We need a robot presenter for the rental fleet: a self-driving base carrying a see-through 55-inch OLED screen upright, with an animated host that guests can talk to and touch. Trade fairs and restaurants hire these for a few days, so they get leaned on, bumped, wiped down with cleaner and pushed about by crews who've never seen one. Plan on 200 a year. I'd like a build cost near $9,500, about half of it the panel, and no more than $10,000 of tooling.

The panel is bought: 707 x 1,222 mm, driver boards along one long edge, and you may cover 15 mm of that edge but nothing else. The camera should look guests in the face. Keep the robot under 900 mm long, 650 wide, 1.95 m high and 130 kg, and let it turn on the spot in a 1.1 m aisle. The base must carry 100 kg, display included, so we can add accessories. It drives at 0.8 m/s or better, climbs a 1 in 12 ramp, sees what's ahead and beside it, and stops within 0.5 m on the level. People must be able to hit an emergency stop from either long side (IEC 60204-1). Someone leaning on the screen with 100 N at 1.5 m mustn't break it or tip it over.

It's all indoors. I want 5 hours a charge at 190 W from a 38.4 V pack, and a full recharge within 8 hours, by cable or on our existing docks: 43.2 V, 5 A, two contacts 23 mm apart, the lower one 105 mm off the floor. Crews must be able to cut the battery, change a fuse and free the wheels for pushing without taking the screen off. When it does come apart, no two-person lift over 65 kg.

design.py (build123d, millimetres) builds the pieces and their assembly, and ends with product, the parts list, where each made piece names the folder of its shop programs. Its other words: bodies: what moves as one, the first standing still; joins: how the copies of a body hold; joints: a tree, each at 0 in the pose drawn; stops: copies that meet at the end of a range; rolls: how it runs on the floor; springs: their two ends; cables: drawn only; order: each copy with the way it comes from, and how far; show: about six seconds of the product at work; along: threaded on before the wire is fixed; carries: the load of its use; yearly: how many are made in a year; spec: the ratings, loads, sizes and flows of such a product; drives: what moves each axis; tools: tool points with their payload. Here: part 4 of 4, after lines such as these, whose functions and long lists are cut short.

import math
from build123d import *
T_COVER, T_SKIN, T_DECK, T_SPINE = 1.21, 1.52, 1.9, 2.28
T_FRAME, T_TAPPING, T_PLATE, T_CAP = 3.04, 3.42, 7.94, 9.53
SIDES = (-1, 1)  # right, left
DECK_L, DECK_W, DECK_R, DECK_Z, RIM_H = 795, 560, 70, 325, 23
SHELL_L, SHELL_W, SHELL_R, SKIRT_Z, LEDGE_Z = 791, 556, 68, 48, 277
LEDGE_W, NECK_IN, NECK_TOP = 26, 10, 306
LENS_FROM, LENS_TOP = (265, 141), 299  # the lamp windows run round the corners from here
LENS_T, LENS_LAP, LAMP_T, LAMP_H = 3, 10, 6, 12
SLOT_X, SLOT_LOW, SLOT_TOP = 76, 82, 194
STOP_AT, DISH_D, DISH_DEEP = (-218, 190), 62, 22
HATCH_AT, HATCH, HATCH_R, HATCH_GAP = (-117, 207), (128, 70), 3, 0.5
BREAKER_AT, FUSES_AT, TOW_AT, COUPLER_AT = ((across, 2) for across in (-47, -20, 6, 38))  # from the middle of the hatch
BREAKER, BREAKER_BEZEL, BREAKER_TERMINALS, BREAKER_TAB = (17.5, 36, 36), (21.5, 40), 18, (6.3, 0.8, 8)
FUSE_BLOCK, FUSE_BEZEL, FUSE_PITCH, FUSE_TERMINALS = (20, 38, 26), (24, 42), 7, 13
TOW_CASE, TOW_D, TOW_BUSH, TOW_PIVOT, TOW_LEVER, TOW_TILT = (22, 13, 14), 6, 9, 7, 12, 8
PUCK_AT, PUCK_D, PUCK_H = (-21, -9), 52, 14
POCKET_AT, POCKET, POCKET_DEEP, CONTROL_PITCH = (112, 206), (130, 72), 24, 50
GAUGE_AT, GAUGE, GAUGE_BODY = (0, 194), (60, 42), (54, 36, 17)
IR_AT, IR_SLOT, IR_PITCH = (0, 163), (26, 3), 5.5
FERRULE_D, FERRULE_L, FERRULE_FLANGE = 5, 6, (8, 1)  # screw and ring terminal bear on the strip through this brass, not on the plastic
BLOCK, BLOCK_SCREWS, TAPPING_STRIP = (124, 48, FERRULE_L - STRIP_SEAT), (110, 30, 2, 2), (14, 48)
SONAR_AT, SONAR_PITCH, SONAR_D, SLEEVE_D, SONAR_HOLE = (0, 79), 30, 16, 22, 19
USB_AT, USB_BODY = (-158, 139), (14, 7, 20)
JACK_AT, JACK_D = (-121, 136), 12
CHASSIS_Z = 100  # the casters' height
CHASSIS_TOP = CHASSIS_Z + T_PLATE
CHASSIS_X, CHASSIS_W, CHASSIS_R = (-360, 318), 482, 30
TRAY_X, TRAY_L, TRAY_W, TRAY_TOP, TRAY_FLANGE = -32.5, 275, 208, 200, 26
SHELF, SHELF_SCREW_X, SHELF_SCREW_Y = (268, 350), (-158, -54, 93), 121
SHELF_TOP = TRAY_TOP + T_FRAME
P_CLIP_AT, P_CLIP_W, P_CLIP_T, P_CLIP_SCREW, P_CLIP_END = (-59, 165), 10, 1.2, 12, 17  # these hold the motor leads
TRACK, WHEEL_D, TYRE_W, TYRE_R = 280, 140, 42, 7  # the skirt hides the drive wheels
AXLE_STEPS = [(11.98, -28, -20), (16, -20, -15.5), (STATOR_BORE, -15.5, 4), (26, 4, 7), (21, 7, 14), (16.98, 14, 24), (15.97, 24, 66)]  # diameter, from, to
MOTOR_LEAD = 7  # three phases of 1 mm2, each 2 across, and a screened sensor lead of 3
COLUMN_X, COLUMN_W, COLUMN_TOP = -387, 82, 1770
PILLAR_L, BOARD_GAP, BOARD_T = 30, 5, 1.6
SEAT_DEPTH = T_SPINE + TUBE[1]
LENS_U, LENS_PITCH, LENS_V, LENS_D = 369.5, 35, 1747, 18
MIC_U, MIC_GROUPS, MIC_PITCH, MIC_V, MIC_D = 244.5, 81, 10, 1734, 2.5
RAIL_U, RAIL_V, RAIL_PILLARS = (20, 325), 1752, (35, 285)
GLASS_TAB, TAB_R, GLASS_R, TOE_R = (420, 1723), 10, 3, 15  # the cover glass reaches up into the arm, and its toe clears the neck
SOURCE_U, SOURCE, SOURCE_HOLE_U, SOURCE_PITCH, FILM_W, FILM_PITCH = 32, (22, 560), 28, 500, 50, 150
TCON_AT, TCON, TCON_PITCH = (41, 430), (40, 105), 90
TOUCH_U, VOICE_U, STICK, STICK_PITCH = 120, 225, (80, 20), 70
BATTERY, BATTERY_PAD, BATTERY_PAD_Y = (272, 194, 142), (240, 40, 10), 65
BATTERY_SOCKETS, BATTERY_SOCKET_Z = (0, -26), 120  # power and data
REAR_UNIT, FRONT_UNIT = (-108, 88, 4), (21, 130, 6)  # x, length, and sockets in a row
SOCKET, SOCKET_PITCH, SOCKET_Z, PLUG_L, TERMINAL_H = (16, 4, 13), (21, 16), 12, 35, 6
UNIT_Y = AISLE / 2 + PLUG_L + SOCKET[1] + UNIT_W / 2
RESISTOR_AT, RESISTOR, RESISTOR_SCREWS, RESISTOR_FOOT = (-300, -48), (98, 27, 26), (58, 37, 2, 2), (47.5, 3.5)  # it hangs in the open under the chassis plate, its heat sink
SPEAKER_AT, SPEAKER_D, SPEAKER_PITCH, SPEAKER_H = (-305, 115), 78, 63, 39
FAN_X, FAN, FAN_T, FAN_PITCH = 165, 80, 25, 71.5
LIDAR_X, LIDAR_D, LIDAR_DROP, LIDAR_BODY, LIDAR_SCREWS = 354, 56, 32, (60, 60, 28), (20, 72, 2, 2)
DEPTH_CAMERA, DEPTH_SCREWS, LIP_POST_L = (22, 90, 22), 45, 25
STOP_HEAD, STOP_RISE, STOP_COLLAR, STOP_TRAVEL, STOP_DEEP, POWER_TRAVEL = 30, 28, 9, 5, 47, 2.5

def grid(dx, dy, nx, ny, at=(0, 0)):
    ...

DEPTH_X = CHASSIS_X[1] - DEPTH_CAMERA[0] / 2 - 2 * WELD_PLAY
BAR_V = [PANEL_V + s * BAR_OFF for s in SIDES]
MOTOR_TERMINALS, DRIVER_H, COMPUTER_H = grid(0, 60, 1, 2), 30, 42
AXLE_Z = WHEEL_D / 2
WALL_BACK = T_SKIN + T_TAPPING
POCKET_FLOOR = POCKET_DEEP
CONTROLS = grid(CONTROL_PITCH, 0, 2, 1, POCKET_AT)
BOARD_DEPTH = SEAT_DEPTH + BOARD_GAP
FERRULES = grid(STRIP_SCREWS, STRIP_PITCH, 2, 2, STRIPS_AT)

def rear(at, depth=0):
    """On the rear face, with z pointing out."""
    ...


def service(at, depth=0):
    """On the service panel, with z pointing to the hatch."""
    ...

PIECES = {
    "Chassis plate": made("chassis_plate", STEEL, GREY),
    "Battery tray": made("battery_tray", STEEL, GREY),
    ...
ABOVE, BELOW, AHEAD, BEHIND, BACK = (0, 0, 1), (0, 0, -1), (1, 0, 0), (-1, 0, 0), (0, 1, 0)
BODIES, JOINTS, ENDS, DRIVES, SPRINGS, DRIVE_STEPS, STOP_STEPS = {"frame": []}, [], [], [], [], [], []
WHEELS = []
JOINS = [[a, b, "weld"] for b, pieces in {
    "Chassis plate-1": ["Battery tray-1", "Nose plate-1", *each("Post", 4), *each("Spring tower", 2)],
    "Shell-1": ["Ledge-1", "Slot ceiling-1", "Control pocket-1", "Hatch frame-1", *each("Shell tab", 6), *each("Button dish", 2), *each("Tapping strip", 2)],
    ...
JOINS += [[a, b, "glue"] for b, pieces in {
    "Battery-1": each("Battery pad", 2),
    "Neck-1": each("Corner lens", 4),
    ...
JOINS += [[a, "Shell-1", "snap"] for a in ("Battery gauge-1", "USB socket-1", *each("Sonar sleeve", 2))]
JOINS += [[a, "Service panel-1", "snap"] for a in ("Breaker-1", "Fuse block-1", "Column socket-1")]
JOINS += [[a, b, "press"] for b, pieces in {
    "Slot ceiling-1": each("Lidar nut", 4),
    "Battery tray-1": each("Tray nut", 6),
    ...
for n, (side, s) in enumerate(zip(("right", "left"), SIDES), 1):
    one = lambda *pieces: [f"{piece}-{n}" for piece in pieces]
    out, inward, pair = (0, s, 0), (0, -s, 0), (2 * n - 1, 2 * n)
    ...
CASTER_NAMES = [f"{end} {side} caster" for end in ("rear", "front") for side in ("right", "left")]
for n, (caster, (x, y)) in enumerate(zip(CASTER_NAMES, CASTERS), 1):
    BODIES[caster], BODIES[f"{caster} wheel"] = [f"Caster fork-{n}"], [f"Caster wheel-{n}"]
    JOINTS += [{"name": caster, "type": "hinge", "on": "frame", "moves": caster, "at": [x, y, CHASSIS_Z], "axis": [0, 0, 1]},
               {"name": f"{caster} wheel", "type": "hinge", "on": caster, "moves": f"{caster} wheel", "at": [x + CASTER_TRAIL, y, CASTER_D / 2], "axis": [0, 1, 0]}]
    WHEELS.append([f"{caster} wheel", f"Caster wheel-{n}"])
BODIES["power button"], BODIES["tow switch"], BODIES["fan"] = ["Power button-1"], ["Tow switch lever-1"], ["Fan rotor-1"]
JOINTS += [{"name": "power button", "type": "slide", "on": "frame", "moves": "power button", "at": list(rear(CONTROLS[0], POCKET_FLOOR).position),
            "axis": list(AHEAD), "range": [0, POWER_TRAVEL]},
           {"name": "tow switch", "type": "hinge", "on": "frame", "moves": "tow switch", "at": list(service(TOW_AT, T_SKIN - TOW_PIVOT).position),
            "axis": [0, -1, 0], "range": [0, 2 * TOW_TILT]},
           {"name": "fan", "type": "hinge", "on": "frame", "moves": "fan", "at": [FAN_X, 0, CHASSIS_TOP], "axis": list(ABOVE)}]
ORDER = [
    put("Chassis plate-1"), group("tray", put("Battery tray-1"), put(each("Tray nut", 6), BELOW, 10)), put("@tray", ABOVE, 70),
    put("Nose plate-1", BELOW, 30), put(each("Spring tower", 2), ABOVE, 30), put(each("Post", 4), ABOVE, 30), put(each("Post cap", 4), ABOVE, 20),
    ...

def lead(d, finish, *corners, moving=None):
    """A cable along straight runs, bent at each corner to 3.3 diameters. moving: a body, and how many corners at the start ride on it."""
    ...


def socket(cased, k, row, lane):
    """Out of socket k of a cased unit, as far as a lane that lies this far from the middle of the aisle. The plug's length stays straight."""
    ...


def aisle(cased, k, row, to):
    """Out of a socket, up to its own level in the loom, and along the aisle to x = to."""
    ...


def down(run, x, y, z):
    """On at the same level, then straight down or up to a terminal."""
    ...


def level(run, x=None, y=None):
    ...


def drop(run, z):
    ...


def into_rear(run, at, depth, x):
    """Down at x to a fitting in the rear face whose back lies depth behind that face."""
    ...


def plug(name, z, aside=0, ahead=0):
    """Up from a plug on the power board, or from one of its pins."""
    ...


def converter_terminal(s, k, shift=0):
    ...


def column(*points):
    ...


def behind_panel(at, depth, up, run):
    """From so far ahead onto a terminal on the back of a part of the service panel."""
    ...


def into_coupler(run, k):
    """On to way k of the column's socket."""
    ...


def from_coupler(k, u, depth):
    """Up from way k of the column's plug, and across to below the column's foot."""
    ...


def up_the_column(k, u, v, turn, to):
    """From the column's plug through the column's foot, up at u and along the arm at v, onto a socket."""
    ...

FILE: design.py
def motor_lead(s, side, terminal, z):
    """Out of the hollow axle and round the chassis plate. The wheel's maker wires its inside"""
    x, y, clipped = P_CLIP_AT[0], s * (CHASSIS_W / 2 + 16), SHELF_TOP + P_CLIP_T + MOTOR_LEAD / 2
    loop = [(0, s * (TRACK / 2 + AXLE_STEPS[4][1]), AXLE_Z), (0, y, AXLE_Z), (-60, y, 135), (x, y, clipped), (x, s * 138, clipped), (x, s * 138, z)]
    return lead(MOTOR_LEAD, DARK, *down(loop, REAR_UNIT[0], terminal - UNIT_Y, SHELF_TOP + DRIVER_H + TERMINAL_H), moving=(f"{side} arm", 1))


def phase_lead(terminal, across, x):
    """From one motor's terminals on the driver to the tow switch."""
    start = (REAR_UNIT[0] - 10, terminal - UNIT_Y, SHELF_TOP + DRIVER_H + TERMINAL_H)
    end = tuple(service((TOW_AT[0] + across, TOW_AT[1]), T_SKIN + TOW_CASE[2]).position)
    run = [*level(drop([start], LOOM_Z), x=SHELF_REAR), (x, start[1], LOOM_Z - 12)]
    return lead(5, DARK, *down(run, x, *end[1:]), end)


DARK, RED, SIGNAL, FILM = "black rubber", "#b3261e rubber", "#8a8d91 rubber", "#d9a441 plastic"
CONTROLLER, DRIVER, HOST, BASE = (REAR_UNIT, 1), (REAR_UNIT, -1), (FRONT_UNIT, 1), (FRONT_UNIT, -1)
PLUG_WAYS = (4, 10, 15, 20)  # from the end of the plug's hood
LANES, LOOM_Z, LOOM_PITCH, LOOM_DEPTH, VIDEO_DEPTH = (12, 20), 258, 6, 46, 32
SHELF_REAR, SHELF_FRONT, SOCKET_TOP = TRAY_X - SHELF[0] / 2, TRAY_X + SHELF[0] / 2, BOARD_DEPTH + BOARD_T + 5
ROW_Z = SHELF_TOP + SOCKET_Z
PACK = [(TRAY_X - BATTERY[0] / 2 - 2, y, SKIRT_Z + T_FRAME + BATTERY_SOCKET_Z) for y in BATTERY_SOCKETS]
BREAKER_END = BREAKER[2] + BREAKER_TAB[2]
POLE_PITCH = 7.2  # XT60
POLES = [(PACK[0][0], PACK[0][1] + s * POLE_PITCH / 2, PACK[0][2]) for s in SIDES]
RESISTOR_END = (RESISTOR_AT[0] - RESISTOR[0] / 2, RESISTOR_AT[1], CHASSIS_Z - RESISTOR[2] / 2)
LAMP_IN = NECK_IN + T_SKIN + LENS_T + 2 + LAMP_T / 2
LAMP_SIDE = {(a, b): (a * (LENS_FROM[0] - LENS_LAP), b * (SHELL_W / 2 - LAMP_IN), LEDGE_Z + LAMP_H / 2) for a in SIDES for b in SIDES}
LAMP_END = {(a, b): (a * (SHELL_L / 2 - LAMP_IN), b * (LENS_FROM[1] - LENS_LAP), LEDGE_Z + LAMP_H / 2) for a in SIDES for b in SIDES}
STRIP_TAGS = [tuple(rear(p, WALL_BACK + BLOCK[2] + FERRULE_FLANGE[1] + 1.65).position) for p in FERRULES[2:]]
CHARGE_PINS = [tuple(rear((CONTROLS[1][0], CONTROLS[1][1] + up), POCKET_FLOOR + 16).position) for up in (-2, 5)]
TCON_SOCKETS = grid(24, TCON[1] - 10, 2, 2, TCON_AT)
SOURCE_SOCKETS = [(SOURCE_U, v - SOURCE[1] / 2 + 10) for v in BAR_V]
SPEAKER_TOP, STOP_BACK = CHASSIS_TOP + SPEAKER_H, SHELL_W / 2 - DISH_DEEP - STOP_DEEP

# Rails
#   Battery, 38.4 V 30 A, in leads of 6 mm2: its plus through the 30 A breaker, which also isolates the pack, to the fuse block; its minus to J1.
#   Breaker and all five fuses face the hatch. The drive fuse feeds J1, and the other four feed J14 in one lead of 4 x 1.5 mm2.
#   Main: relays K1 and K4, whose coils the power button on J7 feeds from the control fuse (1 A).
#   24 V 10 A: from the display fuse (10 A) through K4 to J4 and the display converter, which the base computer switches by its remote input.
# It feeds the display controller, timing board and panel: 5, 3.5 A with the avatar on its clear ground.
#   12 V 10 A: from the computer fuse (5 A) through K1 to J3 and the computer converter; it feeds both computers and all that hangs on them: 6 A at most, 4.6 A mean.
#   Drives, 8 A at rated torque and 21 A at both motors' peak: from the drive fuse (25 A) through relay K3 and relay K2 to J2 and the motor driver.
#     K2 closes first and fills the driver's capacitors through R1 (22 ohm); when they are full, the base computer closes K3 across R1.
#     If K3 opens on the move, as when the base computer loses its power, the braking current returns to the battery through D15, which lies across R1.
#   Charge, 43.2 V 5 A: from the socket on J5, or from the strips on J6 through diodes, and through the charge fuse (7.5 A) to the battery, with the robot on or off.
#     The diodes leave the strips dead off the dock. On charge the display is off and the host asleep: 4.4 A go into the pack, which fills in 6.8 h.
# Mean draw from the pack: (84 W + 55 W) / 0.93, 12 W for coils and driver, and 13 W for the wheels, driving a quarter of the time, make 174 W.
#   That is 5 h with nearly a quarter of the 1,152 Wh left; 190 W is the rated draw.
# Stop circuit, IEC 60204-1 category 1: both stop buttons, on J8 and J9, break two loops, and so does the power button.
#   One, on J12, is the driver's quick-stop input: it brakes at once with 7 N m a wheel, in 0.27 m and 0.54 s from 1 m/s, or 1 s down a ramp of 1 in 12.
#   The other feeds the coils of K2 and K3, which drop 1 to 3 s later, whatever driver and computer do. The computers stay on.
#   K2's back contact then empties the drive rail into the brake resistor (J11, 1.2 ohm 150 W), and K5 and K6 drop and short both motors' windings (J15).
#   Shorted, the wheels resist with about 330 N for each m/s, also with no battery: 0.23 m/s of creep on that ramp. The hubs have no friction brake.
#   The tow switch behind the hatch opens the shorts; the resistor then takes 34 W when the robot is pushed at 0.5 m/s.
#   The driver leaves a quick stop only on command, and K2 holds itself only while the drive rail is live, so a released button starts nothing.
#   The charging plug's third pin, on J13, drops K2 as well.
#   At each start the base computer sees the drive rail dead before it resets K2, and rising slowly through R1; else it reports a stuck relay or transistor.
# Motor driver: each hub motor on a channel of its own, with phases, Hall sensors and encoder in one lead through its axle. CAN from the base computer.
# Base computer: lidar, depth camera, two sonars, dock receiver, battery data, gauge, fan, lamps, the display converter's remote input,
#   and J10, which senses dock, stop loop and drive rail, resets K2 and works K3, all at 3.3 V. It keeps K3 in until the drive rail is dead.
# Avatar host: display controller, touch, voice board with the microphones, camera, two speakers, antenna, USB socket and audio jack.
# Column: video with 24 V and three USB leads part at the plug behind the hatch, so that deck and display lift off after the eight deck screws.
CABLES = [
    lead(5, RED, POLES[1], (-190, *POLES[1][1:]), (-190, 65, POLES[1][2]), (-255, 130, 185), *behind_panel(BREAKER_AT, BREAKER_END, BREAKER_TERMINALS / 2, 37)),
    lead(5, RED, *behind_panel(BREAKER_AT, BREAKER_END, -BREAKER_TERMINALS / 2, 20)[::-1], *behind_panel(FUSES_AT, FUSE_BLOCK[2], FUSE_TERMINALS, 38)),
    lead(5, RED, *plug("J1", 178, POLE_PITCH / 2), (-302, 30, 178), (-302, 95, 178), *behind_panel(FUSES_AT, FUSE_BLOCK[2], -FUSE_TERMINALS, 20)),
    lead(7, RED, *plug("J14", 156), (-302, 22, 156), (-302, 80, 156), (-280, 125, 160), *behind_panel(FUSES_AT, FUSE_BLOCK[2], 0, 38)),
    lead(5, DARK, POLES[0], (-190, *POLES[0][1:]), (-215, -12, 182), (-285, -12, 182), *plug("J1", 182, -POLE_PITCH / 2)[::-1]),
    *[phase_lead(terminal, across, x) for (_, terminal), across, x in zip(MOTOR_TERMINALS, (-7, 0), (-300, -290))],
    lead(7, DARK, *plug("J15", 162), (-262, 8, 162), (-250, 104, 178), *behind_panel((TOW_AT[0] + 7, TOW_AT[1]), T_SKIN + TOW_CASE[2], 0, 48)),
    lead(7, RED, *level(socket(DRIVER, 0, 0, 10), x=SHELF_REAR - 10), *plug("J2", ROW_Z)[::-1]),
    lead(3.5, SIGNAL, *level(socket(DRIVER, 1, 0, 1), x=SHELF_REAR), (-190, 12, 204), *plug("J12", 204)[::-1]),
    lead(5, RED, *down(level(plug("J11", 164), x=-330), CHASSIS_X[0] - 10, *RESISTOR_END[1:]), RESISTOR_END),
    lead(5, RED, *down(plug("J3", 172), *converter_terminal(-1, 0))),
    lead(5, RED, *down(plug("J4", 166), *converter_terminal(1, 0))),
    lead(5, RED, *level(plug("J5", CHARGE_PINS[0][2]), -315, CHARGE_PINS[0][1]), CHARGE_PINS[0]),
    lead(2, SIGNAL, *level(plug("J13", CHARGE_PINS[1][2]), -305, CHARGE_PINS[1][1]), CHARGE_PINS[1]),
    lead(3, DARK, STRIP_TAGS[0], (-364, *STRIP_TAGS[0][1:]), (-364, STRIP_TAGS[0][1], 150), *plug("J6", 150, ahead=-2.5)[::-1]),
    lead(3, RED, STRIP_TAGS[1], (-371, *STRIP_TAGS[1][1:]), (-371, STRIP_TAGS[1][1], 156), *plug("J6", 156, ahead=2.5)[::-1]),
    lead(3.5, DARK, *level(plug("J7", POCKET_AT[1]), -325, -CONTROLS[0][0]), tuple(rear(CONTROLS[0], POCKET_FLOOR + 30).position)),
    *[lead(4.5, DARK, *level(plug(name, STOP_AT[1] + 6), STOP_AT[0] + 5, s * 170), (STOP_AT[0] + 5, s * STOP_BACK, STOP_AT[1] + 6)) for name, s in zip(("J8", "J9"), SIDES)],
    lead(5, RED, *down(level(socket(CONTROLLER, 0, 0, 17), x=SHELF_REAR - 15), *converter_terminal(1, 1, -6))),
    lead(2.5, SIGNAL, *down(level(socket(BASE, 2.25, 1, 0), x=SHELF_REAR - 10), *converter_terminal(1, 1, 6))),
    lead(4, RED, *down(drop(aisle(BASE, 1, 0, -160), 232), *converter_terminal(-1, 1, -6))),
    lead(4, RED, *down(aisle(HOST, 4, 0, -150), *converter_terminal(-1, 1, 6))),
    lead(3.5, SIGNAL, *down(drop(aisle(BASE, 2, 0, -178), 242), *plug("J10", 0)[0])),
    lead(3.5, SIGNAL, *drop(aisle(BASE, 3, 0, -196), 240), (-190, *PACK[1][1:]), PACK[1]),
    motor_lead(-1, "right", MOTOR_TERMINALS[0][1], 268), motor_lead(1, "left", MOTOR_TERMINALS[1][1], 290),
    lead(4, SIGNAL, *socket(BASE, 0, 0, 20), *socket(DRIVER, 3, 0, 20)[::-1]),
    lead(5, DARK, *socket(HOST, 0, 0, 17), *socket(CONTROLLER, 3, 0, 17)[::-1]),
    lead(5, SIGNAL, *level(socket(BASE, 5, 1, 17), x=SHELF_FRONT + 10), *level(socket(HOST, 5, 1, 17), x=SHELF_FRONT + 10)[::-1]),

    lead(3.5, DARK, *level(socket(BASE, 5, 0, 22), x=200), (270, 0, SLOT_TOP + 16), (LIDAR_X - LIDAR_BODY[0] / 2, 0, SLOT_TOP + 16)),
    lead(3.5, DARK, *down(socket(BASE, 4, 0, 4), 230, -4, CHASSIS_TOP + 11), (DEPTH_X - DEPTH_CAMERA[0] / 2, -4, CHASSIS_TOP + 11)),
    lead(2.5, RED, *down(aisle(BASE, 4, 1, 100), FAN_X - FAN / 2 + 3, -28, CHASSIS_TOP + FAN_T)),
    lead(4, SIGNAL, *aisle(BASE, 0, 1, -215), (LAMP_END[-1, -1][0], -70, LAMP_END[-1, -1][2]), LAMP_END[-1, -1]),
    *[lead(4, SIGNAL, LAMP_SIDE[-1, s], LAMP_SIDE[1, s]) for s in SIDES], lead(4, SIGNAL, LAMP_END[1, -1], LAMP_END[1, 1]),
    *[lead(3, SIGNAL, *into_rear(aisle(BASE, k, 1, x), at, 17, -366)) for k, x, at in zip((0.75, 1.25), (-335, -270), grid(SONAR_PITCH, 0, 2, 1, SONAR_AT)[::-1])],
    lead(3, SIGNAL, *into_rear(aisle(BASE, 1.75, 1, -320), (4, IR_AT[1]), T_SKIN + 8, -372)),
    lead(3, SIGNAL, *into_rear(aisle(BASE, 3, 1, -320), (22, GAUGE_AT[1]), GAUGE_BODY[2], -360)),

    *[lead(4, DARK, *down(aisle(HOST, k, 1, -220), SPEAKER_AT[0] - 12, s * (SPEAKER_AT[1] - 20), SPEAKER_TOP)) for k, s in enumerate(SIDES)],
    lead(3, DARK, *into_rear(aisle(HOST, 2, 1, -205), [a + b for a, b in zip(HATCH_AT, PUCK_AT)], 12, -366)),
    lead(3.5, DARK, *down(aisle(HOST, 3, 1, -240), -358, 188, USB_AT[1]), *[(x, -USB_AT[0], USB_AT[1]) for x in (-358, USB_BODY[2] - SHELL_L / 2)]),
    lead(3, DARK, *down(aisle(HOST, 4, 1, -260), -348, 196, JACK_AT[1]), *[(x, -JACK_AT[0], JACK_AT[1]) for x in (-348, 14 - SHELL_L / 2)]),
    lead(6, DARK, *into_coupler(level(socket(CONTROLLER, 1, 0, 8), x=-230), 0)),
    *[lead(3.5, DARK, *into_coupler(aisle(HOST, k, 0, x), k)) for k, x in ((1, -246), (2, -238), (3, -230))],
    lead(6, DARK, *from_coupler(0, TCON_SOCKETS[0][0], VIDEO_DEPTH), *column((TCON_SOCKETS[0][0], TCON_SOCKETS[0][1] - 5, VIDEO_DEPTH))),
    lead(3.5, DARK, *up_the_column(1, 28, 1738, 55, (TOUCH_U - STICK[0] / 4, RAIL_V, SOCKET_TOP))),
    lead(3.5, DARK, *up_the_column(2, 34, 1732, 150, (VOICE_U - STICK[0] / 4, RAIL_V, SOCKET_TOP))),
    lead(3.5, DARK, *up_the_column(3, 40, 1726, 310, (LENS_U, RAIL_V, SEAT_DEPTH + 2))),
    lead(2, SIGNAL, *column((MIC_U, MIC_V + 2, T_SPINE + 6), (MIC_U, MIC_V + 2, 41), (MIC_U, RAIL_V, 41), (MIC_U, RAIL_V, SOCKET_TOP))),
    lead(0.5, FILM, *column(*[(TOUCH_U + STICK[0] / 4, v, depth) for v, depth in ((GLASS_TAB[1], 26), (1738, 26), (1738, 38), (RAIL_V, 38), (RAIL_V, SOCKET_TOP))])),
    lead(0.5, FILM, *column((*TCON_SOCKETS[1], SOCKET_TOP), (*TCON_SOCKETS[1], 38), (*SOURCE_SOCKETS[0], 38), (*SOURCE_SOCKETS[0], SOCKET_TOP - 2))),
    lead(0.5, FILM, *column((*TCON_SOCKETS[3], SOCKET_TOP), (*TCON_SOCKETS[3], 40), (SOURCE_U + 6, SOURCE_SOCKETS[0][1], 40), (*SOURCE_SOCKETS[1], 40), (*SOURCE_SOCKETS[1], SOCKET_TOP - 2))),
]

PAYLOAD = 100  # the base's rating in kg, which includes the display; here all of it comes on top of the display
SHOW_RUN = 440  # one turn of the drive wheels
product = {
    "name": "55-inch transparent OLED avatar mobile robot",
    "yearly": 200,
    "pieces": PIECES,
    "bodies": BODIES,
    "joins": JOINS,
    "joints": JOINTS,
    "stops": ENDS,
    "drives": DRIVES,
    "springs": SPRINGS,
    "rolls": {"along": list(AHEAD), "wheels": WHEELS},
    "carries": [{"on": ["Deck-1"], "newtons": 10 * PAYLOAD}],
    "tools": [{"on": "Deck-1", "at": [0, 0, DECK_Z], "payload_kg": PAYLOAD}],
    "cables": CABLES,
    "order": ORDER,
    "show": [
        {"move": {"power button": POWER_TRAVEL}, "seconds": 0.4},
        {"light": True, "seconds": 0.4},
        {"move": {"roll": -SHOW_RUN}, "seconds": 1.8},
        {"move": {caster: 180 for caster in CASTER_NAMES}, "seconds": 0.8},
        {"move": {"roll": SHOW_RUN}, "seconds": 2.6},
    ],
    "spec": {"size": [DECK_L, DECK_W, COLUMN_TOP], "grams": 118000, "volts": 38.4, "watts": 190, "run_hours": 5},
}
